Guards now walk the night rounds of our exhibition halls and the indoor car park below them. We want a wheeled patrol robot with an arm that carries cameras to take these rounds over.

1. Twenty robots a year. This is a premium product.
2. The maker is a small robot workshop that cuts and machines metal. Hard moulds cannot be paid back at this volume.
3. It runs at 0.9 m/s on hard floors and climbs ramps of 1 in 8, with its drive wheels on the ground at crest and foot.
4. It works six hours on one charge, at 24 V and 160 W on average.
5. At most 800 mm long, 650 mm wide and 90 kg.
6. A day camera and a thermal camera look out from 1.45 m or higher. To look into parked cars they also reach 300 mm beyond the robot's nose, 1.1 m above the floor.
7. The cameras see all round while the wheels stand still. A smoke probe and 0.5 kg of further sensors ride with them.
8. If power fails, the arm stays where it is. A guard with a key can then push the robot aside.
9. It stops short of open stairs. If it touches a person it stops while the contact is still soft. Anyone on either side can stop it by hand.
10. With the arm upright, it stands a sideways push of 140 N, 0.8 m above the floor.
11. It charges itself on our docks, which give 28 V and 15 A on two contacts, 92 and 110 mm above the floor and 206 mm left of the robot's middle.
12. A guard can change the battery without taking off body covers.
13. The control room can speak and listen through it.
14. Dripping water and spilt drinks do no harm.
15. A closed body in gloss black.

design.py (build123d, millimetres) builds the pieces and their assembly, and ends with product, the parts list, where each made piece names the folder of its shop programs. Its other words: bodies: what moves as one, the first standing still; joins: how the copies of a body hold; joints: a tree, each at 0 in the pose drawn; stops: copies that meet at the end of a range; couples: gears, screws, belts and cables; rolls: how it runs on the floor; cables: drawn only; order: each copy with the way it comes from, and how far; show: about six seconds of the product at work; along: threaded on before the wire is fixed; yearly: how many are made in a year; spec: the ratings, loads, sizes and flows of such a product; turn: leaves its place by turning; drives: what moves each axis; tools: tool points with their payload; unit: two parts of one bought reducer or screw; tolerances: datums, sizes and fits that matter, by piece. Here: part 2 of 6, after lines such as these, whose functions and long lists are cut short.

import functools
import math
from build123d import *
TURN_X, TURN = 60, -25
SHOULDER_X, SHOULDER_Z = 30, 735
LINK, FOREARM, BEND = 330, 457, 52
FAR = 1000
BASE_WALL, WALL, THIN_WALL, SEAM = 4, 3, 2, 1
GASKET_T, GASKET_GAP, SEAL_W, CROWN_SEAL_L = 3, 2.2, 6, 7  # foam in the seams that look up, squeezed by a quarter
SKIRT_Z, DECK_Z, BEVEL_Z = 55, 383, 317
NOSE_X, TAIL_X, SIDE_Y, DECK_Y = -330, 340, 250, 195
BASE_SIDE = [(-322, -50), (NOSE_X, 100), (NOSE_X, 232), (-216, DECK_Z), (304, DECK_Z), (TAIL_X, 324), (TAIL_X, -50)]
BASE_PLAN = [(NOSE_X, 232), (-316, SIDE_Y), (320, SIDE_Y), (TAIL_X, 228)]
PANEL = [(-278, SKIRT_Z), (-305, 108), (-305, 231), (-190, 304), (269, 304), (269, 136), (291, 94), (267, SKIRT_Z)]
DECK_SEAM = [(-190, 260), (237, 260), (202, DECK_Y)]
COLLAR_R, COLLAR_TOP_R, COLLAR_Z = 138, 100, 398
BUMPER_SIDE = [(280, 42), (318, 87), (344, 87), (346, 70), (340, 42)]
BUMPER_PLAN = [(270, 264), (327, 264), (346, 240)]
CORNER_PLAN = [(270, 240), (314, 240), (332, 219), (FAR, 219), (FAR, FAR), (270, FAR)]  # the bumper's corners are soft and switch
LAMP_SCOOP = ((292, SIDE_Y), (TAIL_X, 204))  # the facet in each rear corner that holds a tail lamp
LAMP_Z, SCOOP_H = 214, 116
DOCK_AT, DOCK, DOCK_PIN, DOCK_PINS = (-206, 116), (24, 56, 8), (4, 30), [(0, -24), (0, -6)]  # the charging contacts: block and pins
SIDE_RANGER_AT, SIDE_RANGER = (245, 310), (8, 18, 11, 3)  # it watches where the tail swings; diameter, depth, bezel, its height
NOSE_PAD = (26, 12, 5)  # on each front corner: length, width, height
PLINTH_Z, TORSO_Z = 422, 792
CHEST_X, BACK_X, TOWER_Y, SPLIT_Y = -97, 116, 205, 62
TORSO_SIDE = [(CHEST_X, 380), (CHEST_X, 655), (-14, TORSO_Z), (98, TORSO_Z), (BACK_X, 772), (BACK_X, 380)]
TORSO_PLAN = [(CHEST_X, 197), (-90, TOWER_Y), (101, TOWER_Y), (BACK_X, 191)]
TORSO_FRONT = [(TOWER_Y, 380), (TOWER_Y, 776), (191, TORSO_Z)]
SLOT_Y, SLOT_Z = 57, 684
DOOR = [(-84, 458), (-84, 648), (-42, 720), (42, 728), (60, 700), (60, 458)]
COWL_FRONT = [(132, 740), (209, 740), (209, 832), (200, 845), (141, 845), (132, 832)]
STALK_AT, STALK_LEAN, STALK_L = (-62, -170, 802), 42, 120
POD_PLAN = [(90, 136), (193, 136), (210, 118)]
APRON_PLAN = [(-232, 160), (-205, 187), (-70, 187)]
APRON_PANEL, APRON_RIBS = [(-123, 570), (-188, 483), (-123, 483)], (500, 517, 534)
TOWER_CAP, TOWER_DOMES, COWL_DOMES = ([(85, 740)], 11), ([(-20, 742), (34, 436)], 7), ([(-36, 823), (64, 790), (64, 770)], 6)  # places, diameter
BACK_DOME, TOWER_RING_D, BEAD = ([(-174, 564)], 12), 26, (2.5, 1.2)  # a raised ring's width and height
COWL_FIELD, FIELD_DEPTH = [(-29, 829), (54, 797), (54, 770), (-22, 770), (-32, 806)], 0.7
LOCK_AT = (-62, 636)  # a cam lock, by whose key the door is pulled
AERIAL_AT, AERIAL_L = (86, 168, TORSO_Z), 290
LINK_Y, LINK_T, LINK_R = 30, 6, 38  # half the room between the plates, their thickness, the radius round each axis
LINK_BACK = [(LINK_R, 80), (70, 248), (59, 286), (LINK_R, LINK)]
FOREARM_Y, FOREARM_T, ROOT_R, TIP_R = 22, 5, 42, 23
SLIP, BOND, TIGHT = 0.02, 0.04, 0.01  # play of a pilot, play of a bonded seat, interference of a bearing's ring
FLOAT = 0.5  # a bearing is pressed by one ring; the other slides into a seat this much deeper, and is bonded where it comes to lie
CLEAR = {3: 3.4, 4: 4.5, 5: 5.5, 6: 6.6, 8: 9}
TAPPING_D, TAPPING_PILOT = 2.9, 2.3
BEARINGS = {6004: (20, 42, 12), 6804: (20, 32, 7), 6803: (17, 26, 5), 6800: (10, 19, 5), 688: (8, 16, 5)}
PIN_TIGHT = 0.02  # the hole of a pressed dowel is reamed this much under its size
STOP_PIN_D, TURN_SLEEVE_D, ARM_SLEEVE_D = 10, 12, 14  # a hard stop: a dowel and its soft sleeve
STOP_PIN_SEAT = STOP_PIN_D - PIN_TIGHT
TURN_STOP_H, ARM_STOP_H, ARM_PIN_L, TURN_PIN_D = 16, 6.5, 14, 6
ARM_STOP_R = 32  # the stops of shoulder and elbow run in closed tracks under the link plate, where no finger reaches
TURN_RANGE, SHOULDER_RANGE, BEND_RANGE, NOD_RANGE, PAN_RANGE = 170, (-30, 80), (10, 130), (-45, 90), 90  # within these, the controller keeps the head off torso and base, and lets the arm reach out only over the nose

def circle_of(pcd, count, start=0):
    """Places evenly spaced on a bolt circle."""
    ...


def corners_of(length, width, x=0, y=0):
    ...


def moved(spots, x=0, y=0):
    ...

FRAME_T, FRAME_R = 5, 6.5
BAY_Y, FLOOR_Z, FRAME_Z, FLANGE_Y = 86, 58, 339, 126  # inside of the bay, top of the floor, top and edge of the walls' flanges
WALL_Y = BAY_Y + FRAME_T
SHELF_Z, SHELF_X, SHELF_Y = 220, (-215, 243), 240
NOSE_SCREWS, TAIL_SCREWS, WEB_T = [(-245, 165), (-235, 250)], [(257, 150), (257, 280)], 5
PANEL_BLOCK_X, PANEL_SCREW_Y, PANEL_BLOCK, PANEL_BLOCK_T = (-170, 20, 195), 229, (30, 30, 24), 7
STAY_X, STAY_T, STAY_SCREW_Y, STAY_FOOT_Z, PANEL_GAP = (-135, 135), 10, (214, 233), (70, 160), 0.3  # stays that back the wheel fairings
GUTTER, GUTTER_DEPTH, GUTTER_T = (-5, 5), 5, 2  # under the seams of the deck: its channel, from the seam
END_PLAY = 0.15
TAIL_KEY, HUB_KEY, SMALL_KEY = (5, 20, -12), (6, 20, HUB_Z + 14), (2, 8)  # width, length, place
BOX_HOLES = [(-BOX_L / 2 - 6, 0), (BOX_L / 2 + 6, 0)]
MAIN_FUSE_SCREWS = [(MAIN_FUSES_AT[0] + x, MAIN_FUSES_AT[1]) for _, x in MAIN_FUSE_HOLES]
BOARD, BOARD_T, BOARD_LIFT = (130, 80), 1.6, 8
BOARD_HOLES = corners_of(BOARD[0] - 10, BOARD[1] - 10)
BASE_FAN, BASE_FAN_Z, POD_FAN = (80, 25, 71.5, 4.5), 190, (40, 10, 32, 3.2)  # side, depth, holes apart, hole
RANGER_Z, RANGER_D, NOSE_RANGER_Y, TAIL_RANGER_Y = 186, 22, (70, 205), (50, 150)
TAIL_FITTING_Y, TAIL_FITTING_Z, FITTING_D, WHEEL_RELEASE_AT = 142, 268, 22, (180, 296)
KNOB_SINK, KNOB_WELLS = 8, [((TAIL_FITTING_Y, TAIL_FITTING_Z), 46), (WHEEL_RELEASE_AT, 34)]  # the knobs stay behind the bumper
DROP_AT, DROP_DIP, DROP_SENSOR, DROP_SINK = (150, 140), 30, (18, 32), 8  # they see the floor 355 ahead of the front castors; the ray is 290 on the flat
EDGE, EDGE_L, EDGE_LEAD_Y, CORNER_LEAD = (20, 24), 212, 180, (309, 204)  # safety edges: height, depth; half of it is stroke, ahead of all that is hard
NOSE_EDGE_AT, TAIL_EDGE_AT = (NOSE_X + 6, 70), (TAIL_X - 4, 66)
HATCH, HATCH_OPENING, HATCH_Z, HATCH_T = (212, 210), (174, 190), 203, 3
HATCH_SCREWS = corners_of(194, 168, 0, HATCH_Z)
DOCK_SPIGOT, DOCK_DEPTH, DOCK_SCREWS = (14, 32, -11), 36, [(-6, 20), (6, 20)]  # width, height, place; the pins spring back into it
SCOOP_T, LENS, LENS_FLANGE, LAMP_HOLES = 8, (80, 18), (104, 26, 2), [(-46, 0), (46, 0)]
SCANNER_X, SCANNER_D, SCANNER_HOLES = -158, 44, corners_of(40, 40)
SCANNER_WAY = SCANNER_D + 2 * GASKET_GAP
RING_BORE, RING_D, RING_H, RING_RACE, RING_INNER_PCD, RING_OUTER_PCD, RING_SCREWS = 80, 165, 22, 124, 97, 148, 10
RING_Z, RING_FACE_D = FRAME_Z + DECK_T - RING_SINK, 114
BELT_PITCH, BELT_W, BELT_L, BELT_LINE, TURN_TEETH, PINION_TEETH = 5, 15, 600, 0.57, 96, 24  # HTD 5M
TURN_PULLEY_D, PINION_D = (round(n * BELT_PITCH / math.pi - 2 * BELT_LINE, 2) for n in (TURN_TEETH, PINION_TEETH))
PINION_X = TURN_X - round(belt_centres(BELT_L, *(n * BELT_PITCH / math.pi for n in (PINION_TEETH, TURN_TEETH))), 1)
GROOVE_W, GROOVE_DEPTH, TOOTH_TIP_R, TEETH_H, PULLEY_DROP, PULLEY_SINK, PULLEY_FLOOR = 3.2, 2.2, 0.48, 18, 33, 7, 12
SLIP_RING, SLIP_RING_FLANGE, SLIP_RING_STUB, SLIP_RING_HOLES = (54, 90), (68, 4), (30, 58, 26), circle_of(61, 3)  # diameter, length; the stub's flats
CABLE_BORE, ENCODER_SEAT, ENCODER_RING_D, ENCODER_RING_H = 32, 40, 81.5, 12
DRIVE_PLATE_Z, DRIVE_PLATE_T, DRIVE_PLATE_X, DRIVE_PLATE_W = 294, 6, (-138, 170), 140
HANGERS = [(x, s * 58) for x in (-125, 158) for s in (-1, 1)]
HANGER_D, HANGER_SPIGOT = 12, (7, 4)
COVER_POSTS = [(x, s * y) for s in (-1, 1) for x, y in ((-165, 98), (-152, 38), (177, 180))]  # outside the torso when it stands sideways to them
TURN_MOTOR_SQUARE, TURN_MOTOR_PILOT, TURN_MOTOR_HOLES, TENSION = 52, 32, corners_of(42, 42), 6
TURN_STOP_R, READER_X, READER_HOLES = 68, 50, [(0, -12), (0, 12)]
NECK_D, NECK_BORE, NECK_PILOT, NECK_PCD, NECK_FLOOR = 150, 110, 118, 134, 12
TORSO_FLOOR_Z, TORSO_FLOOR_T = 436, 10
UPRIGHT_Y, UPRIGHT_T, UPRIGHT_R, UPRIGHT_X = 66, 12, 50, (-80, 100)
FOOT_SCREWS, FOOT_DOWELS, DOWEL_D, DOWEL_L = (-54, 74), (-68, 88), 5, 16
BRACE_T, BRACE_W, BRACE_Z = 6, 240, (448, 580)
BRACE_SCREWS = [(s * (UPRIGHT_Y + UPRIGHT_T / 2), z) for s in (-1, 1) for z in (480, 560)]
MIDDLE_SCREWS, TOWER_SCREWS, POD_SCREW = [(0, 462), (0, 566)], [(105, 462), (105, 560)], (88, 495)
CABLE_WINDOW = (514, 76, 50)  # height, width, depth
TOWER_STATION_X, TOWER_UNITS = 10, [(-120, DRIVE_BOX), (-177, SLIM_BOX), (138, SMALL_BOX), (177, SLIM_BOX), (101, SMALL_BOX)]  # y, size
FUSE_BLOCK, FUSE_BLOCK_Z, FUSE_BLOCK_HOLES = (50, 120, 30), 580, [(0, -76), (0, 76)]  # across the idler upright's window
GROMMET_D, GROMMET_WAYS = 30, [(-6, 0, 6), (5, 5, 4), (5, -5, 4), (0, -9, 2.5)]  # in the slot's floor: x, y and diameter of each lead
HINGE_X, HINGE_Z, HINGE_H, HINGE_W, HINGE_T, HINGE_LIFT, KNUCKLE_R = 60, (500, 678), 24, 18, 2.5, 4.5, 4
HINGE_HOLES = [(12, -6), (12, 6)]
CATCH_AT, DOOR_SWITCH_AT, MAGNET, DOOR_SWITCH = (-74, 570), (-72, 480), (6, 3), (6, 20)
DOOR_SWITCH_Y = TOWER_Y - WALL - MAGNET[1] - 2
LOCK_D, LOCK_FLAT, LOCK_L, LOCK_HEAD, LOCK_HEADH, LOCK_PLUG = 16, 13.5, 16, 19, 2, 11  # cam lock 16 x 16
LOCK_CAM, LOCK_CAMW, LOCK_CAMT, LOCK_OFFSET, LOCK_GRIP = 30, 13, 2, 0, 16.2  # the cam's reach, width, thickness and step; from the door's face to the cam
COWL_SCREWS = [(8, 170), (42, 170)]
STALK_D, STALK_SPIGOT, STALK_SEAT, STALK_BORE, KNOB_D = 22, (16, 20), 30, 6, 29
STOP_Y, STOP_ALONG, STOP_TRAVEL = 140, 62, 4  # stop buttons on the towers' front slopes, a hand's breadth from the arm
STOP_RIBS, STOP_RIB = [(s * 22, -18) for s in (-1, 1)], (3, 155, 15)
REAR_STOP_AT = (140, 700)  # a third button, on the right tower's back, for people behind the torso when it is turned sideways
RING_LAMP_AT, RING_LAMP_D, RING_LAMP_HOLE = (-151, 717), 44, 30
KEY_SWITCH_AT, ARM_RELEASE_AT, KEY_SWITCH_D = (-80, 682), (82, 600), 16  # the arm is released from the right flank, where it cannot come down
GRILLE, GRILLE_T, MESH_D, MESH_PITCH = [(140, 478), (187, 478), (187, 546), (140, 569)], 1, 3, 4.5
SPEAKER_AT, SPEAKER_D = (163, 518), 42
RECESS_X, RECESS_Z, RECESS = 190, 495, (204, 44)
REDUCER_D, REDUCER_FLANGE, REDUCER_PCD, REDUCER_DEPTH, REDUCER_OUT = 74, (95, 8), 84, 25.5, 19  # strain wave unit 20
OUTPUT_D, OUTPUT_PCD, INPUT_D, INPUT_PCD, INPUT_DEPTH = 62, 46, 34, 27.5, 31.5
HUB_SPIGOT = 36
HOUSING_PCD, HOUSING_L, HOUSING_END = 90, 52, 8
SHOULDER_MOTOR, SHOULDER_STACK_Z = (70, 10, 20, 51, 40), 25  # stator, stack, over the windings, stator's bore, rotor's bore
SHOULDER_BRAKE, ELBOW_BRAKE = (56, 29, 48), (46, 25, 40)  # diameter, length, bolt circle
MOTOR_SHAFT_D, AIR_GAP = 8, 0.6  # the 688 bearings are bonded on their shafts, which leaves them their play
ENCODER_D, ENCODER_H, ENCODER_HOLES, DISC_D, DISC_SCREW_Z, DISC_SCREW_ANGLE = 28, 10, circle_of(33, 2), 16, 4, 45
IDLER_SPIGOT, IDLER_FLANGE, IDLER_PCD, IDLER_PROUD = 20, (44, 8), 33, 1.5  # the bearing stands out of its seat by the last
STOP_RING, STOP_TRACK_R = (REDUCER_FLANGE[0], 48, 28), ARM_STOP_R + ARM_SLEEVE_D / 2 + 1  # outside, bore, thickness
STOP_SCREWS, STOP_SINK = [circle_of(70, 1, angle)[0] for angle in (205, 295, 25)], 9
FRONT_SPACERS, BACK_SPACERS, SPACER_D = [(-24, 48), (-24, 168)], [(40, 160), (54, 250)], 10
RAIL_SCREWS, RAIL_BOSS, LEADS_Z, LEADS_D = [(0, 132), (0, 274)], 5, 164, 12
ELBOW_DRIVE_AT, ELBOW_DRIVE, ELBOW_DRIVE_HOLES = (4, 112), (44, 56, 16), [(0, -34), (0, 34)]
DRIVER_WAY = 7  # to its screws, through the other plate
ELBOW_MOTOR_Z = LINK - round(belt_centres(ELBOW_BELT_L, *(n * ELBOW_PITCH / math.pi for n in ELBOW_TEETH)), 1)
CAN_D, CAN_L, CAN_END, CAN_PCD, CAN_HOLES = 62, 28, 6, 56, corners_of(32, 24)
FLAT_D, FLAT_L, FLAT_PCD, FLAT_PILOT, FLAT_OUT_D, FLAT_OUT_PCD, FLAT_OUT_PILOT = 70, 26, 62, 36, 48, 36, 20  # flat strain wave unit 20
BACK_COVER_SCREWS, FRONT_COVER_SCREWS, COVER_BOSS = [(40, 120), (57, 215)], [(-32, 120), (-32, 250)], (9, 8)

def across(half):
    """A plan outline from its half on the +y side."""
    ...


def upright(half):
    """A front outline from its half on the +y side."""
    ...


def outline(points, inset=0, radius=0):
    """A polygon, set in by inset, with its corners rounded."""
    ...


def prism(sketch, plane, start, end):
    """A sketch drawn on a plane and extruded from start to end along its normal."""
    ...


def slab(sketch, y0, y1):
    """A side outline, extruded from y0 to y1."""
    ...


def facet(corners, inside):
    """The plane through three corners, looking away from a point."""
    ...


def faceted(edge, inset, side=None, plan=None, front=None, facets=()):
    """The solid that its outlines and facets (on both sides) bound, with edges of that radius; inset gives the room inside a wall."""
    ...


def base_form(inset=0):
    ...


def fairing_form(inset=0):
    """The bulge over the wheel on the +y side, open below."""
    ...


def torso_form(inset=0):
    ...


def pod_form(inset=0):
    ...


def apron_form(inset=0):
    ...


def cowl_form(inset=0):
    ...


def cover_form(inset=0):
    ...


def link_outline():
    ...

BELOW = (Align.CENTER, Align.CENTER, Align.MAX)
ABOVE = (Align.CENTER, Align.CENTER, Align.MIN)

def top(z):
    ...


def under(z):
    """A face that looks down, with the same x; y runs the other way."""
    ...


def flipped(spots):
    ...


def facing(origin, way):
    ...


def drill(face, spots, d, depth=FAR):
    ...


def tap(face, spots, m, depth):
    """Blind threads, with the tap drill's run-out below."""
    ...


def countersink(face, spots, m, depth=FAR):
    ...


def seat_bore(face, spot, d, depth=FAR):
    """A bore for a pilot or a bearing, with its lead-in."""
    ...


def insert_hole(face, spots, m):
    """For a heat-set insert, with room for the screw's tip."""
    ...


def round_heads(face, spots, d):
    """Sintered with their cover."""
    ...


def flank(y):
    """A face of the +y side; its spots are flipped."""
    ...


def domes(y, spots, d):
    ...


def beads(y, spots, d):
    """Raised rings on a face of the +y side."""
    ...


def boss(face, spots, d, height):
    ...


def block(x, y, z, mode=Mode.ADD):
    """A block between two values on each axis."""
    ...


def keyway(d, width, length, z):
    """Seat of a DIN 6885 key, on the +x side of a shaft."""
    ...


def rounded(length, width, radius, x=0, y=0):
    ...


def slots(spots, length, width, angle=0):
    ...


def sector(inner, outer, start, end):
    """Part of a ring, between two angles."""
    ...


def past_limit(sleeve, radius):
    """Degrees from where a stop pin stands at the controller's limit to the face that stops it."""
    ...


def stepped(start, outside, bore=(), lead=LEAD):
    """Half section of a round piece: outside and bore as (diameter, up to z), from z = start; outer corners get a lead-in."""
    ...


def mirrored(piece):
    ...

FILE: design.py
def make_drive_plate():
    face = top(DRIVE_PLATE_T)
    with BuildPart() as part:
        with BuildSketch():
            add(rounded(DRIVE_PLATE_X[1] - DRIVE_PLATE_X[0], DRIVE_PLATE_W, 10, sum(DRIVE_PLATE_X) / 2))
            add(slots([(PINION_X, 0)], TURN_MOTOR_PILOT + 0.4 + TENSION, TURN_MOTOR_PILOT + 0.4), mode=Mode.SUBTRACT)
            add(slots(moved(TURN_MOTOR_HOLES, PINION_X), CLEAR[4] + TENSION, CLEAR[4]), mode=Mode.SUBTRACT)
            add(rounded(SLIP_RING_STUB[0] + 8, SLIP_RING_STUB[2] + 0.6, 2, TURN_X), mode=Mode.SUBTRACT)  # holds the slip ring's stub by its flats
        extrude(amount=DRIVE_PLATE_T)
        drill(face, HANGERS, HANGER_SPIGOT[0])
        drill(face, moved(READER_HOLES, TURN_X + READER_X), CLEAR[3])
        drill(face, [(TURN_X + TURN_STOP_R, 0)], STOP_PIN_SEAT)
    return part.part


def make_hanger():
    """Its spigots tie the drive plate, and the encoder's read head on it, to the slewing axis."""
    length, (spigot, depth) = FRAME_Z - DRIVE_PLATE_Z, HANGER_SPIGOT
    with BuildPart() as part:
        revolve(stepped(-depth, [(spigot - BOND, 0), (HANGER_D, length), (spigot - BOND, length + depth)], lead=0.3), Axis.Z)
        for face in (top(length + depth), under(-depth)):
            tap(face, [(0, 0)], 5, 16)
    return part.part


def pulley_groove():
    """One groove on the +x axis, with the corners that the radii take off the teeth beside it."""
    outside, half_width = TURN_PULLEY_D / 2, GROOVE_W / 2
    tip_y = half_width + TOOTH_TIP_R
    tip_x, root_x = math.sqrt((outside - TOOTH_TIP_R) ** 2 - tip_y**2), outside - GROOVE_DEPTH + half_width
    with BuildSketch(mode=Mode.PRIVATE) as groove:
        with Locations((root_x + GROOVE_DEPTH / 2, 0)):
            SlotCenterToCenter(GROOVE_DEPTH, GROOVE_W)
        with Locations((tip_x, 0)):
            Rectangle(2 * GROOVE_DEPTH, 2 * tip_y, align=(Align.MIN, Align.CENTER))
        with Locations((tip_x, -tip_y), (tip_x, tip_y)):
            Circle(TOOTH_TIP_R, mode=Mode.SUBTRACT)
    return groove.sketch


def make_turn_pulley():
    low = -PULLEY_DROP
    with BuildPart() as part:
        revolve(stepped(low - ENCODER_RING_H - 2, [(ENCODER_SEAT - BOND, low), (TURN_PULLEY_D, low + TEETH_H), (RING_FACE_D, 0), (RING_BORE - SLIP, 3)],
                        [(CABLE_BORE, low + PULLEY_FLOOR), (70, 3)]), Axis.Z)
        with BuildSketch(top(low)) as grooves:  # HTD 5M, with rounded tips
            with PolarLocations(0, TURN_TEETH):
                add(pulley_groove())
        extrude(grooves.sketch, TEETH_H, mode=Mode.SUBTRACT)
        tap(top(low + PULLEY_FLOOR), SLIP_RING_HOLES, 3, 8)
        drill(under(low), circle_of(RING_INNER_PCD, RING_SCREWS), CLEAR[5])
        drill(under(low), circle_of(RING_INNER_PCD, RING_SCREWS), 10, PULLEY_SINK)
        drill(under(low), [(-TURN_STOP_R, 0)], TURN_PIN_D - PIN_TIGHT, 13)
    return part.part


def make_neck():
    end = TORSO_FLOOR_Z - TORSO_FLOOR_T - RING_Z - RING_H
    with BuildPart() as part:
        revolve(stepped(-3, [(RING_BORE - SLIP, 0), (RING_FACE_D, 2), (NECK_D, end), (NECK_PILOT - END_PLAY, end + 4)], [(70, NECK_FLOOR), (NECK_BORE, end + 4)]), Axis.Z)
        drill(top(NECK_FLOOR), circle_of(RING_INNER_PCD, RING_SCREWS), CLEAR[5])
        tap(top(end), circle_of(NECK_PCD, 8, 22.5), 6, 14)
    return part.part


SCOOP_MIDDLE = Vector(*((a + b) / 2 for a, b in zip(*LAMP_SCOOP)), LAMP_Z)
SCOOP = Plane(SCOOP_MIDDLE, x_dir=(0, 0, 1), z_dir=(Vector(LAMP_SCOOP[1]) - Vector(LAMP_SCOOP[0])).cross(Vector(0, 0, -1)))
PANEL_REST_Y, RIB_WAY = (SIDE_Y - BASE_WALL - PANEL_GAP - WALL, SIDE_Y - BASE_WALL - PANEL_GAP), (-268, DROP_AT[0])
NOSE_SLOPE = facet([(BASE_SIDE[2][0], 0, BASE_SIDE[2][1]), (BASE_SIDE[3][0], 0, DECK_Z), (BASE_SIDE[3][0], 1, DECK_Z)], (0, 0, 0))
NOSE_CORNER = Plane((*((a + b) / 2 for a, b in zip(*BASE_PLAN[:2])), RANGER_Z), x_dir=(0, 0, 1), z_dir=Vector(0, 0, 1).cross(Vector(BASE_PLAN[1]) - Vector(BASE_PLAN[0])))


def scoop(depth):
    """The hollow of the tail lamp's corner, deeper by depth."""
    half, rise = SCOOP_H / 2 + depth / 2, 36
    section = outline([(-half, -depth), (half, -depth), (half + rise, rise - depth), (-half - rise, rise - depth)])
    return prism(section, Plane(SCOOP.origin, x_dir=SCOOP.x_dir, z_dir=-SCOOP.y_dir), -70, 70)


def drop_seat(way):
    """The face of a drop sensor on the +y side, which looks down and forward (-1) or rearward (1)."""
    look = Vector(way, 0, 0).rotate(Axis.Y, way * DROP_DIP)
    return Plane(Vector(TAIL_X if way > 0 else NOSE_X, *DROP_AT) - look * DROP_SINK, x_dir=(0, 1, 0), z_dir=look)


def drop_sleeve(way):
    """The sensor goes in from behind, against a shoulder."""
    d, length = DROP_SENSOR
    with BuildPart(mode=Mode.PRIVATE) as sleeve:
        boss(drop_seat(way).offset(-length / 2), [(0, 0)], d + 6, length)
        add(base_form(1), mode=Mode.INTERSECT)
    add(sleeve.part)
    drill(drop_seat(way), [(0, 0)], d + 0.3, length)
    drill(drop_seat(way).offset(length), [(0, 0)], d - 4, length)


def edge_seat(spot, way):
    """A channel for the foot of a safety edge that looks forward (-1) or rearward (1)."""
    (x, z), half = spot, EDGE[0] / 2
    block((x - way * BASE_WALL, x + way * THIN_WALL), (0, EDGE_L + 8), (z - half - 5, z + half + 5))
    block((x, way * FAR), (0, EDGE_L + 4), (z - half - 0.5, z + half + 0.5), Mode.SUBTRACT)
    drill(facing((x, EDGE_LEAD_Y, z), (way, 0, 0)), [(0, 0)], 6, BASE_WALL)


@functools.cache
def bumper_form():
    return faceted(4, 0, BUMPER_SIDE, across(BUMPER_PLAN))


def corner_seat():
    """A pocket for the bumper's soft corner, whose lead runs on to the safety edge."""
    (x, y), (edge_x, z) = CORNER_LEAD, TAIL_EDGE_AT
    with BuildPart(mode=Mode.PRIVATE) as backing:
        add(slab(outline(BUMPER_SIDE, -BASE_WALL), 0, FAR))
        add(prism(outline(CORNER_PLAN, -BASE_WALL), Plane.XY, BUMPER_SIDE[0][1] + BASE_WALL, FAR), mode=Mode.INTERSECT)
        add(base_form(1), mode=Mode.INTERSECT)
    with BuildPart(mode=Mode.PRIVATE) as pocket:
        add(slab(outline(BUMPER_SIDE, -0.5), 0, FAR))
        extrude(outline(CORNER_PLAN), FAR, mode=Mode.INTERSECT)
    add(backing.part)
    add(pocket.part, mode=Mode.SUBTRACT)
    drill(facing((x, CORNER_PLAN[0][1], z), (0, 1, 0)), [(0, 0)], 6, 2 * BASE_WALL)
    drill(facing((edge_x, y, z), (1, 0, 0)), [(0, 0)], 6, BASE_WALL)


def gutter(seam, way):
    """Follows the skin under a seam of the deck cover, and drains down inside the side panel; its own cover lies toward way."""
    near, far = GUTTER

    def band(a, b, outer, inner):
        with BuildPart(mode=Mode.PRIVATE) as strip:
            add(prism(outline([*moved(seam, -way * a), *moved(seam, -way * b)[::-1]]), Plane.XY, PANEL[3][1] + 2, FAR))
            add(base_form(outer), mode=Mode.INTERSECT)
            add(base_form(inner), mode=Mode.SUBTRACT)
        return strip.part
    floor = BASE_WALL + GUTTER_DEPTH
    with BuildPart() as part:
        add(band(near - GUTTER_T, near, 1, floor + GUTTER_T))
        add(band(near, far + GUTTER_T, BASE_WALL + 0.5, floor + GUTTER_T))
        add(band(near, far, 1, floor), mode=Mode.SUBTRACT)
    return part.part


@functools.cache
def make_right_nose_cover():
    front = Plane((NOSE_X, 0, 0), x_dir=(0, 1, 0), z_dir=(1, 0, 0))
    slope = Plane(NOSE_SLOPE.origin, x_dir=(0, 1, 0), z_dir=NOSE_SLOPE.z_dir)
    with BuildPart() as part:
        add(base_form())
        with BuildSketch(slope.offset(-1)):  # raised bonnet
            add(outline(upright([(196, -42), (178, -168)]), radius=10))
        extrude(amount=5, taper=30)
        with BuildPart():
            extrude(NOSE_CORNER.offset(-1) * slots([(0, 0)], *NOSE_PAD[:2]), NOSE_PAD[2] + 1, taper=15)
        add(base_form(BASE_WALL), mode=Mode.SUBTRACT)
        edge_seat(NOSE_EDGE_AT, -1)
        add(slab(outline(PANEL + [(PANEL[-1][0], 0), (PANEL[0][0], 0)]), SIDE_Y - 10, FAR), mode=Mode.SUBTRACT)
        with BuildPart():  # web to the frame, rib that butts against the shelf, and rest for the side panel
            block((NOSE_X, NOSE_SCREWS[1][0] + 12), (WALL_Y, WALL_Y + WEB_T), (NOSE_SCREWS[0][1] - 18, FRAME_Z - 22))
            block((NOSE_X, SHELF_X[0] - PANEL_GAP), (WALL_Y, SHELF_Y), (SHELF_Z - FRAME_T, SHELF_Z - 1))
            block((NOSE_X, PANEL[1][0] + 7), PANEL_REST_Y, (PANEL[1][1] + 10, PANEL[2][1] - 10))
            add(base_form(1), mode=Mode.INTERSECT)
        block((-FAR, DECK_SEAM[0][0] - SEAM), (GASKET_GAP / 2, FAR), (SKIRT_Z, FAR), Mode.INTERSECT)
        add(gutter([(DECK_SEAM[0][0] - SEAM, y) for y in (GASKET_GAP / 2, DECK_SEAM[0][1])], -1))
        drop_sleeve(-1)
        drill(top(SHELF_Z), [RIB_WAY], 12, FRAME_T)
        drill(Plane.XZ.offset(-WALL_Y), NOSE_SCREWS, CLEAR[5], WEB_T)
        drill(Plane.XZ.offset(-WALL_Y), [(NOSE_X + 34, RANGER_Z)], 16, WEB_T)  # the outer ranger's lead
        drill(front.offset(BASE_WALL), [(y, RANGER_Z) for y in NOSE_RANGER_Y], RANGER_D + 0.3, BASE_WALL)
        with BuildSketch(front):  # air inlet
            add(slots([(48, z) for z in range(112, 150, 12)], 72, 5))
        extrude(amount=BASE_WALL, mode=Mode.SUBTRACT)
    return part.part


def make_left_nose_cover():
    return mirrored(make_right_nose_cover())


@functools.cache
def tail_cover():
    rear = Plane.YZ.offset(TAIL_X)
    behind = [(DECK_SEAM[2][0], SEAM / 4), DECK_SEAM[2], DECK_SEAM[1], (FAR, DECK_SEAM[1][1]), (FAR, SEAM / 4)]
    with BuildPart() as part:
        add(base_form())
        split(bisect_by=top(SKIRT_Z), keep=Keep.TOP)
        add(bumper_form())
        add(scoop(0), mode=Mode.SUBTRACT)
        with BuildPart(mode=Mode.SUBTRACT):
            add(base_form(BASE_WALL))
            add(scoop(SCOOP_T), mode=Mode.SUBTRACT)
        add(slab(outline(PANEL + [(PANEL[-1][0], 0), (PANEL[0][0], 0)]), SIDE_Y - 10, FAR), mode=Mode.SUBTRACT)
        block((SHELF_X[1] + 3, TAIL_X - 1), (WALL_Y, WALL_Y + WEB_T), (TAIL_SCREWS[0][1] - 20, TAIL_SCREWS[1][1] + 20))  # web to the frame
        edge_seat(TAIL_EDGE_AT, 1)
        corner_seat()
        extrude(outline(moved(behind, SEAM)), FAR, mode=Mode.INTERSECT)
        add(gutter(moved(behind[:3], SEAM), 1))
        block((0, FAR), (0, GASKET_GAP / 2), (HATCH_Z, FAR), Mode.SUBTRACT)
        rear_edge, rest_z = PANEL[4][0], (PANEL[5][1] + 10, PANEL[4][1] - 10)
        block((rear_edge - 7, rear_edge + 8), PANEL_REST_Y, rest_z)  # rest for the side panel
        block((rear_edge + 1, rear_edge + 8), (PANEL_REST_Y[0], SIDE_Y - 1), rest_z)
        boss(Plane.XZ.offset(THIN_WALL - SIDE_Y), [SIDE_RANGER_AT], SIDE_RANGER[0] + 3.5, 10)
        drill(flank(SIDE_Y), flipped([SIDE_RANGER_AT]), SIDE_RANGER[0] + 0.3, SIDE_RANGER[1] + 2)
        drop_sleeve(1)
        add(prism(rounded(*HATCH_OPENING, 5, 0, HATCH_Z), rear, -BASE_WALL, 0), mode=Mode.SUBTRACT)  # the battery leaves this way
        boss(rear.offset(-11), HATCH_SCREWS[2:], 12, 10)
        insert_hole(rear, HATCH_SCREWS[2:], 4)
        drill(Plane.XZ.offset(-WALL_Y), TAIL_SCREWS, CLEAR[5], WEB_T)
        drill(Plane.XZ.offset(-WALL_Y), MAIN_FUSE_SCREWS, CLEAR[5], THIN_WALL)  # room for their tips
        with BuildSketch(SCOOP):
            SlotOverall(LENS[0] + 0.6, LENS[1] + 0.6)
        extrude(amount=-SCOOP_T, mode=Mode.SUBTRACT)
        with BuildSketch(SCOOP.offset(-SCOOP_T)):  # room for the lens's flange
            RectangleRounded(LENS_FLANGE[0] + 2, LENS_FLANGE[1] + 2, 3)
        extrude(amount=-6, mode=Mode.SUBTRACT)
        drill(SCOOP.offset(-1.5), LAMP_HOLES, TAPPING_PILOT, SCOOP_T)
        drill(rear, [(TAIL_RANGER_Y[1], RANGER_Z)], RANGER_D + 0.3, BASE_WALL)
        drill(rear, [(TAIL_FITTING_Y, TAIL_FITTING_Z)], FITTING_D + 0.3, BASE_WALL)
    return part.part


def make_right_tail_cover():
    rear = Plane.YZ.offset(TAIL_X)
    with BuildPart() as part:
        add(tail_cover())
        for (spot, d), hole in zip(KNOB_WELLS, (FITTING_D, KEY_SWITCH_D)):  # isolator and wheel release
            boss(rear.offset(-KNOB_SINK - BASE_WALL), [spot], d + 2 * WALL, KNOB_SINK + 1)
            drill(rear, [spot], d, KNOB_SINK)
            drill(rear, [spot], hole + 0.3, KNOB_SINK + BASE_WALL)
    return part.part


def make_left_tail_cover():
    rear, (width, height, z), screws = Plane.YZ.offset(TAIL_X), DOCK_SPIGOT, moved(DOCK_SCREWS, *DOCK_AT)
    with BuildPart() as part:
        add(mirrored(tail_cover()))
        add(prism(rounded(width + 0.6, height + 0.6, 5, DOCK_AT[0], DOCK_AT[1] + z), rear, -BASE_WALL, 0), mode=Mode.SUBTRACT)
        boss(rear.offset(-10), screws, 8, 8)
        drill(rear, screws, TAPPING_PILOT, 8)
    return part.part


def make_battery_hatch():
    """Between the tail lamps, with the air outlet."""
    with BuildPart() as part:
        with BuildSketch():
            add(rounded(*HATCH, 8, 0, HATCH_Z))
            add(slots([(s * 42, z) for s in (-1, 1) for z in range(240, 290, 12)], 68, 5), mode=Mode.SUBTRACT)
        extrude(amount=HATCH_T)
        drill(top(HATCH_T), HATCH_SCREWS, CLEAR[4])
        drill(top(HATCH_T), [(s * TAIL_RANGER_Y[0], RANGER_Z) for s in (-1, 1)], RANGER_D + 0.3)
    return part.part


@functools.cache
def deck_form(inset=0):
    """The base's skin with the collar round the neck."""
    rise = COLLAR_Z - DECK_Z
    with BuildPart() as form:
        add(base_form(inset))
        with Locations((TURN_X, 0, DECK_Z - inset)):
            Cone(COLLAR_R - inset / 5, COLLAR_TOP_R - inset / 5, rise, align=ABOVE)
        fillet(form.edges().filter_by(GeomType.CIRCLE).filter_by(lambda e: e.radius > COLLAR_TOP_R - 2), 10)
    return form.part


@functools.cache
def deck_half(gap):
    with BuildPart() as part:
        add(deck_form())
        add(deck_form(BASE_WALL), mode=Mode.SUBTRACT)
        add(prism(outline(across(DECK_SEAM)), Plane.XY, PANEL[3][1] + SEAM / 2, FAR), mode=Mode.INTERSECT)
        drill(top(COLLAR_Z), [(TURN_X, 0)], NECK_D + 8)
        drill(top(DECK_Z), [(SCANNER_X, 0)], SCANNER_WAY)
        drill(top(DECK_Z), COVER_POSTS, CLEAR[6])
        split(bisect_by=Plane.XZ.offset(-gap / 2), keep=Keep.BOTTOM)  # the seam between the halves
    return part.part


def make_right_deck_cover():
    """In halves, which slide out from under the torso."""
    return deck_half(GASKET_GAP)


def make_left_deck_cover():
    return mirrored(make_right_deck_cover())


def gasket(cover, seam, k):
    """Closed-cell EPDM foam, cut to an edge of a cover that lies in the seam's plane, and stuck on it; k counts the edges along that plane."""
    edges = [seam.to_local_coords(face) for face in cover.faces().filter_by(seam)]
    edges = sorted((face for face in edges if abs(face.center().Z) < 0.01), key=lambda face: face.center().X)
    with BuildPart() as part:
        extrude(edges[k], GASKET_T, dir=(0, 0, 1))
    return part.part


MIDDLE_SEAM = Plane.XZ.offset(-GASKET_GAP / 2)


def make_nose_gasket():
    """It joins the halves of the gutter too, and runs on between the deck covers to the scanner."""
    with BuildPart() as part:
        add(gasket(make_right_nose_cover(), MIDDLE_SEAM, 0))
        block((DECK_SEAM[0][0] - 2 * SEAM, SCANNER_X - SCANNER_D / 2 - GASKET_T), (DECK_Z - BASE_WALL, DECK_Z), (0, GASKET_T))
    return part.part


def make_front_deck_gasket():
    return gasket(deck_half(0), Plane.XZ, 1)


def make_rear_deck_gasket():
    return gasket(deck_half(0), Plane.XZ, 2)


def make_tail_gasket():
    return gasket(tail_cover(), MIDDLE_SEAM, 0)


@functools.cache
def side_form(inset=0):
    """The flat of the +y side with the fairing on it."""
    with BuildPart() as form:
        block((NOSE_X, TAIL_X), (DECK_Y, SIDE_Y - inset), (-50, BEVEL_Z))
        add(fairing_form(inset))
        flat = form.faces().filter_by(Plane.XZ).sort_by(SortBy.AREA)[-2]
        fillet(flat.inner_wires()[0].edges(), 3 + inset)
    return form.part


@functools.cache
def make_right_side_panel():
    with BuildPart() as part:
        add(side_form())
        add(side_form(BASE_WALL), mode=Mode.SUBTRACT)
        add(slab(outline(PANEL, SEAM, 3), SIDE_Y - BASE_WALL - 1, FAR), mode=Mode.INTERSECT)
    return part.part


def make_left_side_panel():
    return mirrored(make_right_side_panel())


def make_panel_block():
    """Bonded to the inside of a side panel and screwed to the shelf."""
    length, depth, height = PANEL_BLOCK
    reach = SIDE_Y - BASE_WALL - PANEL_SCREW_Y
    with BuildPart() as part:
        extrude(Plane.YZ * outline([(reach - depth, 0), (reach, 0), (reach, height), (reach - 6, height), (reach - 9, PANEL_BLOCK_T), (reach - depth, PANEL_BLOCK_T)]),
                length / 2, both=True)
        drill(top(PANEL_BLOCK_T), [(0, 0)], CLEAR[6])
    return part.part


def make_tail_lamp_lens():
    length, width, thickness = LENS_FLANGE
    with BuildPart() as part:
        extrude(rounded(length, width, 3), thickness)
        extrude(slots([(0, 0)], *LENS), thickness + SCOOP_T + 4)
        fillet(part.edges().group_by(Axis.Z)[-1], 3.5)
        extrude(slots([(0, 0)], LENS[0] - 4, LENS[1] - 4), thickness + SCOOP_T + 1, mode=Mode.SUBTRACT)
        drill(top(thickness), LAMP_HOLES, CLEAR[3])
    return part.part


def make_lamp_board():
    with BuildPart() as part:
        extrude(rounded(*LENS_FLANGE[:2], 3), BOARD_T)
        drill(top(BOARD_T), LAMP_HOLES, 3.2)
    return part.part


def make_power_board():
    with BuildPart() as part:
        extrude(rounded(*BOARD, 3), BOARD_T)
        drill(top(BOARD_T), BOARD_HOLES, 3.2)
    return part.part


# ================================================================ torso frame and shoulder drive
FEET = [(x, s * (UPRIGHT_Y + UPRIGHT_T / 2)) for s in (-1, 1) for x in FOOT_SCREWS]
FEET_DOWELS = [(x, s * (UPRIGHT_Y + UPRIGHT_T / 2)) for s in (-1, 1) for x in FOOT_DOWELS]
TOWER_STATIONS = [(TOWER_STATION_X, y) for y, _ in TOWER_UNITS]


def make_torso_floor():
    face = top(TORSO_FLOOR_T)
    with BuildPart() as part:
        extrude(outline(across(TORSO_PLAN), WALL + 2, 6), TORSO_FLOOR_T)
        seat_bore(under(0), (0, 0), NECK_PILOT)
        drill(face, circle_of(NECK_PCD, 8, 22.5) + FEET, CLEAR[6])
        drill(face, FEET_DOWELS, DOWEL_D - PIN_TIGHT)
        drill(face, [spot for x, y in TOWER_STATIONS for spot in moved(BOX_HOLES, x, y)], 4)
    return part.part


def upright_blank():
    """A side plate of the shoulder, about the shoulder's axis."""
    (front, back), foot = (x - SHOULDER_X for x in UPRIGHT_X), TORSO_FLOOR_Z - SHOULDER_Z
    shoulder, arch = BRACE_Z[1] + 10 - SHOULDER_Z, (FOOT_SCREWS[0] + 10 - SHOULDER_X, FOOT_SCREWS[1] - 10 - SHOULDER_X)
    with BuildPart() as part:
        with BuildSketch():
            with BuildLine():
                Polyline((front, shoulder), (front, foot), (back, foot), (back, shoulder))
                CenterArc((0, 0), UPRIGHT_R, 0, 180)
            make_hull()
            add(rounded(arch[1] - arch[0], 60, 14, sum(arch) / 2, foot), mode=Mode.SUBTRACT)
            add(outline([(front + 28, foot + 58), (back - 28, foot + 58), (back - 28, shoulder), (26, -72), (-46, -72), (front + 28, shoulder)], radius=12), mode=Mode.SUBTRACT)
        extrude(amount=UPRIGHT_T)
        for x in FOOT_SCREWS:
            tap(facing((x - SHOULDER_X, foot, UPRIGHT_T / 2), (0, -1, 0)), [(0, 0)], 6, 14)
        for x in FOOT_DOWELS:
            drill(facing((x - SHOULDER_X, foot, UPRIGHT_T / 2), (0, -1, 0)), [(0, 0)], DOWEL_D, DOWEL_L / 2 + 2)
        for x, way in ((front, -1), (back, 1)):
            for _, z in BRACE_SCREWS[:2]:
                tap(facing((x, z - SHOULDER_Z, UPRIGHT_T / 2), (way, 0, 0)), [(0, 0)], 5, 12)
    return part.part


def make_drive_upright():
    with BuildPart() as part:
        add(upright_blank())
        seat_bore(under(0), (0, 0), REDUCER_D)
        drill(top(UPRIGHT_T), circle_of(REDUCER_PCD, 12), 3)
        drill(top(UPRIGHT_T), circle_of(HOUSING_PCD, 6, 15), 4)
    return part.part


def make_idler_upright():
    _, seat, width = BEARINGS[6804]
    face = top(UPRIGHT_T)
    with BuildPart() as part:
        add(upright_blank())
        seat_bore(face, (0, 0), seat + BOND, width - IDLER_PROUD + FLOAT)
        drill(face, [(0, 0)], 12)
        drill(under(0), ENCODER_HOLES, 3, 5)
        drill(face, [(TOWER_STATION_X - SHOULDER_X + x, FUSE_BLOCK_Z - SHOULDER_Z) for _, x in FUSE_BLOCK_HOLES], 4)
        drill(face, STOP_SCREWS, 6)
    return part.part

def make_shoulder_stop():
    """A closed ring with a track inside, whose ends the link's stop pin meets just past the shoulder's limits; that pin points up, and forward is -x."""
    outside, bore, thickness = STOP_RING
    beyond = past_limit(ARM_SLEEVE_D, ARM_STOP_R)
    with BuildPart() as part:
        with BuildSketch() as section:
            Circle(outside / 2)
            Circle(bore / 2, mode=Mode.SUBTRACT)
            add(sector(bore / 4, STOP_TRACK_R, 90 + SHOULDER_RANGE[0] - beyond, 90 + SHOULDER_RANGE[1] + beyond), mode=Mode.SUBTRACT)
            for on, radius in ((STOP_TRACK_R, 6.5), (bore / 2, 2)):
                fillet([v for v in section.vertices() if abs(math.hypot(v.X, v.Y) - on) < 0.1 and abs(v.Y) > 0.1], radius)
        extrude(amount=thickness)
        drill(top(thickness), STOP_SCREWS, CLEAR[6])
        drill(top(thickness), STOP_SCREWS, 11, STOP_SINK)
    return part.part


SHELL_SCREWS = MIDDLE_SCREWS + [(s * y, z) for s in (-1, 1) for y, z in TOWER_SCREWS]
POD_SCREWS = [(s * POD_SCREW[0], POD_SCREW[1]) for s in (-1, 1)]


def make_brace():
    with BuildPart() as part:
        with BuildSketch():
            add(rounded(BRACE_W, BRACE_Z[1] - BRACE_Z[0], 8, 0, sum(BRACE_Z) / 2))
            add(rounded(CABLE_WINDOW[1] + 20, CABLE_WINDOW[2] + 14, 12, 0, CABLE_WINDOW[0]), mode=Mode.SUBTRACT)
        extrude(amount=BRACE_T)
        drill(top(BRACE_T), BRACE_SCREWS, CLEAR[5])
        drill(top(BRACE_T), SHELL_SCREWS + POD_SCREWS, 4)
    return part.part


def make_shoulder_hub():
    """Between the reducer's output and the link."""
    length = UPRIGHT_Y - REDUCER_OUT - LINK_Y - LINK_T
    with BuildPart() as part:
        revolve(stepped(-1.5, [(OUTPUT_D + 6, length), (HUB_SPIGOT - SLIP, length + 4)], [(OUTPUT_D + SLIP, 0), (28, length + 4)]), Axis.Z)
        drill(top(length), circle_of(OUTPUT_PCD, 8), CLEAR[4])
    return part.part


def make_shoulder_motor_housing():
    stator, stack, *_ = SHOULDER_MOTOR
    _, seat, width = BEARINGS[6800]
    floor = HOUSING_L - HOUSING_END
    with BuildPart() as part:
        revolve(stepped(0, [(2 * UPRIGHT_R, 6), (REDUCER_D + 6, HOUSING_L)],
                        [(REDUCER_D + SLIP, 15), (stator + BOND, SHOULDER_STACK_Z + stack), (stator - 3, floor), (seat + BOND, floor + width + FLOAT), (seat - 2.5, HOUSING_L)]), Axis.Z)
        drill(top(6), circle_of(HOUSING_PCD, 6, 15), CLEAR[4])
        drill(top(HOUSING_L), circle_of(SHOULDER_BRAKE[2], 3, 90), 3, HOUSING_END)
        drill(facing((0, -REDUCER_D / 2 - 3, 19.5), (0, -1, 0)), [(0, 0)], 8, 10)  # the stator's leads
    return part.part


ROTOR_FACE = INPUT_DEPTH - UPRIGHT_T  # the reducer's input end, outward from the upright
SHOULDER_KEY_Z, ELBOW_KEY_Z, PULLEY_KEY_Z = HOUSING_L + 7, CAN_L + CAN_END + 7, -LINK_T - 7


def make_shoulder_rotor_shaft():
    _, stack, _, _, seat = SHOULDER_MOTOR
    bore, _, width = BEARINGS[6800]
    floor, end = HOUSING_L - HOUSING_END, HOUSING_L + SHOULDER_BRAKE[1] + 7
    with BuildPart() as part:
        revolve(stepped(ROTOR_FACE - 2, [(seat + 3, SHOULDER_STACK_Z - 1), (seat - BOND, SHOULDER_STACK_Z + stack + 1), (bore + 2.5, floor), (bore + TIGHT, floor + width), (MOTOR_SHAFT_D - SLIP, end)],
                        [(INPUT_D + SLIP, ROTOR_FACE), (0, end)]), Axis.Z)
        drill(top(SHOULDER_STACK_Z + stack + 1), circle_of(INPUT_PCD, 6), CLEAR[3])
        keyway(MOTOR_SHAFT_D, *SMALL_KEY, SHOULDER_KEY_Z)
    return part.part


def make_idler_stub():
    bore, _, width = BEARINGS[6804]
    gap = UPRIGHT_Y - LINK_Y - LINK_T
    seat = gap - IDLER_PROUD
    with BuildPart() as part:
        revolve(stepped(-4, [(IDLER_SPIGOT - SLIP, 0), IDLER_FLANGE, (bore + 3.5, seat), (bore + TIGHT, seat + width), (MOTOR_SHAFT_D - SLIP, gap + UPRIGHT_T + 7)]), Axis.Z)
        drill(top(IDLER_FLANGE[1]), circle_of(IDLER_PCD, 4, 45), CLEAR[4])
    return part.part


CHEST, BACK = Plane((CHEST_X, 0, 0), x_dir=(0, 1, 0), z_dir=(1, 0, 0)), Plane.YZ.offset(BACK_X)  # both look to the rear
SLOPE_WAY = (Vector(TORSO_SIDE[2][0], 0, TORSO_Z) - Vector(CHEST_X, 0, TORSO_SIDE[1][1])).normalized()
STALK = Pos(STALK_AT) * Rot(0, -STALK_LEAN, 0)


def stop_seat(hand):
    return Plane(Vector(CHEST_X, hand * STOP_Y, TORSO_SIDE[1][1]) + SLOPE_WAY * STOP_ALONG, x_dir=(0, 1, 0), z_dir=SLOPE_WAY.cross(Vector(0, 1, 0)))


@functools.cache
def torso_shell():
    """The whole shell, with bosses that reach the two braces."""
    spots = SHELL_SCREWS + POD_SCREWS
    with BuildPart() as part:
        add(torso_form())
        with BuildPart(mode=Mode.SUBTRACT):  # seam above the plinth
            block((-FAR, FAR), (-FAR, FAR), (BRACE_Z[0], BRACE_Z[0] + 2))
            add(torso_form(1), mode=Mode.SUBTRACT)
        block((-FAR, FAR), (-SLOT_Y, SLOT_Y), (SLOT_Z, FAR), Mode.SUBTRACT)
        with BuildPart(mode=Mode.SUBTRACT):
            add(torso_form(WALL))
            block((-FAR, FAR), (-SLOT_Y - WALL, SLOT_Y + WALL), (SLOT_Z - WALL, FAR), Mode.SUBTRACT)
        boss(CHEST.offset(1), spots, 12, UPRIGHT_X[0] - BRACE_T - CHEST_X - 1)
        boss(Plane.YZ.offset(UPRIGHT_X[1] + BRACE_T), spots, 12, BACK_X - UPRIGHT_X[1] - BRACE_T - 1)
        drill(BACK, spots, CLEAR[5])
    return part.part


def middle_shell(x):
    with BuildPart() as part:
        add(torso_shell())
        block(x, (-SPLIT_Y, SPLIT_Y), (0, FAR), Mode.INTERSECT)
        drill(Plane.XZ.offset(SPLIT_Y), [(SHOULDER_X, SHOULDER_Z)], REDUCER_FLANGE[0] + 2 * GASKET_GAP)
        drill(top(SLOT_Z), [(SHOULDER_X, 0)], GROMMET_D, WALL)  # the arm's harness
    return part.part


SLOT_SEAM, TOWER_SEAM = Plane.YZ.offset(SHOULDER_X - GASKET_GAP / 2), Plane.XZ.offset(-SPLIT_Y - GASKET_GAP)


@functools.cache
def make_chest_panel():
    return middle_shell((-FAR, SHOULDER_X - GASKET_GAP / 2))


def make_slot_gasket():
    """Across the slot's floor, from the grommet to the shoulder's seal."""
    return gasket(make_chest_panel(), SLOT_SEAM, 2)


def make_tower_gasket():
    return gasket(tower(), TOWER_SEAM, 0)


def make_back_panel():
    height, width, depth = CABLE_WINDOW
    with BuildPart() as part:
        add(middle_shell((SHOULDER_X + GASKET_GAP / 2, FAR)))
        add(prism(rounded(width, depth, 12, 0, height), BACK, -WALL, 0), mode=Mode.SUBTRACT)  # air and cables to the pod
    return part.part


def hinge_spots(way):
    """The screws of the leaves on the tower (1) or on the door (-1)."""
    return [(HINGE_X + way * x, z + dz) for z in HINGE_Z for x, dz in HINGE_HOLES]


def hinge_pads(way):
    for z in HINGE_Z:
        block((HINGE_X + way * 7, HINGE_X + way * HINGE_W), (TOWER_Y - 9, TOWER_Y - 1), (z - HINGE_H / 2, z + HINGE_H / 2))
    drill(Plane.XZ.offset(-TOWER_Y + 9), hinge_spots(way), TAPPING_PILOT, 9)


@functools.cache
def tower():
    x, z = CATCH_AT
    with BuildPart() as part:
        add(torso_shell())
        block((-FAR, FAR), (SPLIT_Y + GASKET_GAP, FAR), (0, FAR), Mode.INTERSECT)
        with BuildPart():  # the lock's cam turns in behind this
            block((-FAR, DOOR[0][0]), (TOWER_Y - LOCK_GRIP + PANEL_GAP, FAR), (LOCK_AT[1] - 14, LOCK_AT[1] + 14))
            add(torso_form(1), mode=Mode.INTERSECT)
        add(slab(outline(DOOR, radius=10), TOWER_Y - WALL - PANEL_GAP, FAR), mode=Mode.SUBTRACT)
        domes(TOWER_Y, *TOWER_CAP)
        beads(TOWER_Y, TOWER_CAP[0], TOWER_RING_D)
        domes(TOWER_Y, *TOWER_DOMES)
        switch_x, switch_z = DOOR_SWITCH_AT
        block((CHEST_X + 1, switch_x + 6), (DOOR_SWITCH_Y - 12, DOOR_SWITCH_Y), (switch_z - 6, switch_z + 6))  # seat of the door switch
        drill(Plane.XZ.offset(DOOR_SWITCH[1] - DOOR_SWITCH_Y), [DOOR_SWITCH_AT], DOOR_SWITCH[0] + 0.2, DOOR_SWITCH[1])
        block((CHEST_X + 1, x + 8), (TOWER_Y - WALL - 9, TOWER_Y - WALL - MAGNET[1]), (z - 10, z + 10))  # rest for the door
        drill(facing((x, TOWER_Y - WALL - MAGNET[1], z), (0, 1, 0)), [(0, 0)], MAGNET[0] + 0.2, MAGNET[1])
        hinge_pads(1)
        drill(top(TORSO_Z), COWL_SCREWS, CLEAR[3], WALL)
        with BuildPart():  # ribs that take a blow on the stop button
            with Locations(stop_seat(1)), Locations(*STOP_RIBS):
                Box(*STOP_RIB, align=BELOW)
            add(torso_form(1), mode=Mode.INTERSECT)
        drill(stop_seat(1), [(0, 0)], FITTING_D + 0.3, WALL)
    return part.part


def make_right_tower_shell():
    with BuildPart() as part:
        add(tower())
        drill(top(TORSO_Z), [AERIAL_AT[:2]], 6.5, WALL)
        drill(flank(TOWER_Y), flipped([ARM_RELEASE_AT]), KEY_SWITCH_D + 0.3, WALL)
        with BuildPart():  # ribs that take a blow on the rear stop button
            with Locations(BACK), Locations(*moved(STOP_RIBS, *REAR_STOP_AT)):
                Box(*STOP_RIB, align=BELOW)
            add(torso_form(1), mode=Mode.INTERSECT)
        drill(BACK, [REAR_STOP_AT], FITTING_D + 0.3, WALL)
    return part.part


def make_left_tower_shell():
    with BuildPart() as part:
        add(mirrored(tower()))
        drill(BACK, [RING_LAMP_AT], RING_LAMP_HOLE + 0.3, WALL)
        drill(BACK, [KEY_SWITCH_AT], KEY_SWITCH_D + 0.3, WALL)
        round_heads(BACK, *BACK_DOME)
        drill(Plane(STALK), [(0, 0)], 10, 60)  # the microphone's lead
    return part.part


@functools.cache
def make_right_door():
    z, magnets = CATCH_AT[1], [CATCH_AT, DOOR_SWITCH_AT]
    with BuildPart() as part:
        extrude(Plane.XZ.offset(-TOWER_Y) * outline(DOOR, SEAM, 9), WALL)
        boss(Plane.XZ.offset(WALL - TOWER_Y), magnets, MAGNET[0] + 5, MAGNET[1])
        drill(Plane.XZ.offset(WALL + MAGNET[1] - TOWER_Y), magnets, MAGNET[0] + 0.2, MAGNET[1])
        hinge_pads(-1)
        with BuildSketch(Plane.XZ.offset(-TOWER_Y)), Locations(LOCK_AT):  # its flats keep the lock's barrel from turning
            Circle(LOCK_D / 2 + 0.15)
            Rectangle(2 * LOCK_D, LOCK_FLAT + 0.3, mode=Mode.INTERSECT)
        extrude(amount=WALL, mode=Mode.SUBTRACT)
        with BuildSketch(Plane.XZ.offset(WALL - TOWER_Y)):  # ribs
            add(slots([(-12, z - 42), (-12, z + 42)], 100, 2.5))
            add(slots([(-12, z + 20)], 230, 2.5, 90))
        extrude(amount=4)
    return part.part


def make_left_door():
    return mirrored(make_right_door())


@functools.cache
def make_right_cowl():
    with BuildPart() as part:
        add(cowl_form())
        with BuildPart(mode=Mode.SUBTRACT):
            add(cowl_form(2.5))
            with Locations(*[(x, y, TORSO_Z) for x, y in COWL_SCREWS]):
                Cylinder(4.5, FAR, mode=Mode.SUBTRACT)
        add(torso_form(), mode=Mode.SUBTRACT)
        block((-FAR, FAR), (TOWER_Y - 5, TOWER_Y + 0.4), (0, TORSO_FRONT[1][1]), Mode.SUBTRACT)
        drill(under(TORSO_Z), flipped(COWL_SCREWS), TAPPING_PILOT, 9)
        add(slab(outline(COWL_FIELD, radius=4), COWL_FRONT[1][0] - FIELD_DEPTH, FAR), mode=Mode.SUBTRACT)
        domes(COWL_FRONT[1][0], *COWL_DOMES)
    return part.part


def make_left_cowl():
    spigot, depth = STALK_SPIGOT
    with BuildPart() as part:
        add(mirrored(make_right_cowl()))
        with BuildPart():  # seat of the stalk
            add(prism(rounded(STALK_SEAT, STALK_SEAT, 7), Plane(STALK), -44, 0))
            add(torso_form(-0.5), mode=Mode.SUBTRACT)
        drill(Plane(STALK), [(0, 0)], spigot + 0.3, depth + 1)
        drill(Plane(STALK), [(0, 0)], 8, 60)
        drill(Plane(STALK * Pos(0, STALK_SEAT / 2, -8) * Rot(-90, 0, 0)), [(0, 0)], CLEAR[4], STALK_SEAT / 2)
    return part.part


def make_stalk():
    spigot, depth = STALK_SPIGOT
    with BuildPart() as part:
        with BuildSketch(Plane.XZ):
            Polygon((STALK_BORE / 2, -depth), (spigot / 2 - 1, -depth), (spigot / 2, 1 - depth), (spigot / 2, 0), (KNOB_D / 2, 0), (KNOB_D / 2, 6), (STALK_D / 2, 40),
                    (STALK_D / 2, STALK_L - 34), (KNOB_D / 2, STALK_L - 24), (KNOB_D / 2, STALK_L - 6), (KNOB_D / 2 - 5, STALK_L), (5, STALK_L), (5, STALK_L - 6),
                    (STALK_BORE / 2, STALK_L - 6), align=None)
        revolve(axis=Axis.Z)
        drill(facing((0, spigot / 2, -8), (0, 1, 0)), [(0, 0)], 4, spigot / 2)
    return part.part


def wells(face, way, length):
    """Two tubes that take a cover's screws down to the shell."""
    start = face.offset(0 if way > 0 else -length)
    with BuildPart(mode=Mode.PRIVATE) as tubes:
        boss(start, POD_SCREWS, 14, length)
    return tubes.part


POD_Y = POD_PLAN[0][1]


def make_pod():
    width, height = RECESS
    side, _, apart, _ = POD_FAN
    rear = Plane.YZ.offset(RECESS_X)
    with BuildPart() as part:
        add(pod_form())
        with BuildPart(mode=Mode.SUBTRACT):
            add(pod_form(WALL))
            add(prism(rounded(width + 2 * WALL, height + 2 * WALL, 9, 0, RECESS_Z), rear, -8, 40), mode=Mode.SUBTRACT)
            add(prism(rounded(186, 18, 8, 0, 542), rear, -4, 40), mode=Mode.SUBTRACT)
            add(wells(BACK, 1, RECESS_X - BACK_X), mode=Mode.SUBTRACT)
        split(bisect_by=BACK, keep=Keep.TOP)
        add(prism(rounded(width, height, 6, 0, RECESS_Z), rear, 0, 40), mode=Mode.SUBTRACT)
        add(prism(slots([(0, 542)], 180, 11), rear, -1, 40), mode=Mode.SUBTRACT)
        add(prism(slots([(y, RECESS_Z) for y in range(-66, 67, 11)], 24, 5, 90), rear, -8, 0), mode=Mode.SUBTRACT)  # louvres
        drill(rear, POD_SCREWS, 9, RECESS_X - BACK_X - 4)
        drill(rear, POD_SCREWS, CLEAR[5])
        drill(rear.offset(-1), corners_of(apart, apart, 0, RECESS_Z)[::3], TAPPING_PILOT, 7)
        for hand in (-1, 1):
            add(slab(outline(GRILLE, -0.4), hand * (POD_Y - GRILLE_T), hand * (POD_Y + 0.5)), mode=Mode.SUBTRACT)
            drill(facing((SPEAKER_AT[0], hand * POD_Y, SPEAKER_AT[1]), (0, hand, 0)), [(0, 0)], SPEAKER_D - 6, WALL)
    return part.part


def make_pod_grille():
    field = outline(GRILLE, MESH_D / 2 + 1.5).face()
    rows = round(MESH_PITCH * math.sqrt(3) / 2, 1)
    mesh = [(GRILLE[0][0] + 3.25 + MESH_PITCH * (i + j % 2 / 2), GRILLE[0][1] + 4 + rows * j) for i in range(11) for j in range(24)]
    with BuildPart() as part:
        extrude(outline(GRILLE, radius=2), GRILLE_T)
        drill(top(GRILLE_T), [spot for spot in mesh if field.is_inside(spot)], MESH_D)
    return part.part


def make_apron():
    pocket = [(-204, 434), (-152, 434), (-160, 461), (-211, 461)]
    y = APRON_PLAN[1][1]
    with BuildPart() as part:
        add(apron_form())
        with BuildPart(mode=Mode.SUBTRACT):
            add(apron_form(WALL))
            add(wells(CHEST, -1, 130), mode=Mode.SUBTRACT)
            for hand in (-1, 1):
                add(slab(outline(pocket, -WALL), hand * (y - 14), hand * y), mode=Mode.SUBTRACT)
        split(bisect_by=CHEST, keep=Keep.BOTTOM)
        for hand in (-1, 1):
            add(slab(outline(pocket, radius=3), hand * (y - 11), hand * FAR), mode=Mode.SUBTRACT)
        with BuildSketch(mode=Mode.PRIVATE) as field:  # a ribbed panel, sunk in each side
            add(outline(APRON_PANEL, radius=3))
            with Locations(*((0, z) for z in APRON_RIBS)):
                Rectangle(FAR, 3, mode=Mode.SUBTRACT)
        with BuildPart(mode=Mode.SUBTRACT):
            for hand in (-1, 1):
                add(slab(field.sketch, hand * (y - 25), hand * FAR))
            add(apron_form(1), mode=Mode.SUBTRACT)
        drill(CHEST.offset(-4), POD_SCREWS, 9)
        drill(CHEST, POD_SCREWS, CLEAR[5])
    return part.part


# ================================================================ lower link; each plate is drawn as seen from the left, with the shoulder's axis at its origin
def make_drive_link_plate():
    face = top(LINK_T)
    with BuildPart() as part:
        with BuildSketch():
            add(link_outline())
            add(slots(moved(CAN_HOLES, 0, ELBOW_MOTOR_Z), CLEAR[3] + 3, CLEAR[3], 90), mode=Mode.SUBTRACT)  # belt tension
        extrude(amount=LINK_T)
        seat_bore(face, (0, 0), HUB_SPIGOT)
        drill(face, circle_of(OUTPUT_PCD, 8), CLEAR[4])
        drill(face, [(0, ELBOW_MOTOR_Z)], 14)
        drill(face, [(0, LINK)], FLAT_PILOT)
        countersink(face, moved(circle_of(FLAT_PCD, 8, 22.5), 0, LINK), 3)
        countersink(face, FRONT_SPACERS + BACK_SPACERS, 4)
        countersink(face, BACK_COVER_SCREWS + FRONT_COVER_SCREWS, 3)
        drill(face, RAIL_SCREWS + moved(ELBOW_DRIVE_HOLES, *ELBOW_DRIVE_AT), 3)
    return part.part


def make_idler_link_plate():
    face = top(LINK_T)
    with BuildPart() as part:
        extrude(link_outline(), LINK_T)
        drill(face, [(0, 0)], IDLER_SPIGOT)
        drill(face, circle_of(IDLER_PCD, 4, 45), 4)
        drill(face, [(0, ARM_STOP_R), (0, LINK - ARM_STOP_R)], STOP_PIN_SEAT)
        drill(face, [(0, ELBOW_MOTOR_Z)], ELBOW_BRAKE[0] + 3)
        drill(face, [(0, LEADS_Z)], LEADS_D)
        drill(face, moved(ELBOW_DRIVE_HOLES, *ELBOW_DRIVE_AT), DRIVER_WAY)
        seat_bore(face, (0, LINK), BEARINGS[6803][1] + BOND)
        drill(face, RAIL_SCREWS + moved(ENCODER_HOLES, 0, LINK), 3)
        countersink(under(0), flipped(FRONT_SPACERS + BACK_SPACERS), 4)
    return part.part


def spacer(length):
    with BuildPart() as part:
        revolve(stepped(-length / 2, [(SPACER_D, length / 2)]), Axis.Z)
        for face in (top(length / 2), under(-length / 2)):
            tap(face, [(0, 0)], 4, 10)
    return part.part


def make_link_spacer():
    return spacer(2 * LINK_Y)


def cover_bosses(spots, y):
    """With inserts, against the inner face of the left plate."""
    d, height = COVER_BOSS
    face = Plane.XZ.offset(y)
    boss(face.offset(-height), spots, d, height)
    insert_hole(face, spots, 3)


def make_link_cover():
    """The angular back of the lower link."""
    with BuildPart() as part:
        add(cover_form())
        add(cover_form(THIN_WALL), mode=Mode.SUBTRACT)
        add(slab(outline([(-FAR, 0), (LINK_R - 6, 0), *moved(LINK_BACK, -6), (-FAR, LINK)]), -FAR, FAR), mode=Mode.SUBTRACT)
        drill(Plane.XZ.offset(LINK_Y), [(0, LINK)], 2 * ROOT_R + 6)
        cover_bosses(BACK_COVER_SCREWS, LINK_Y)
    return part.part
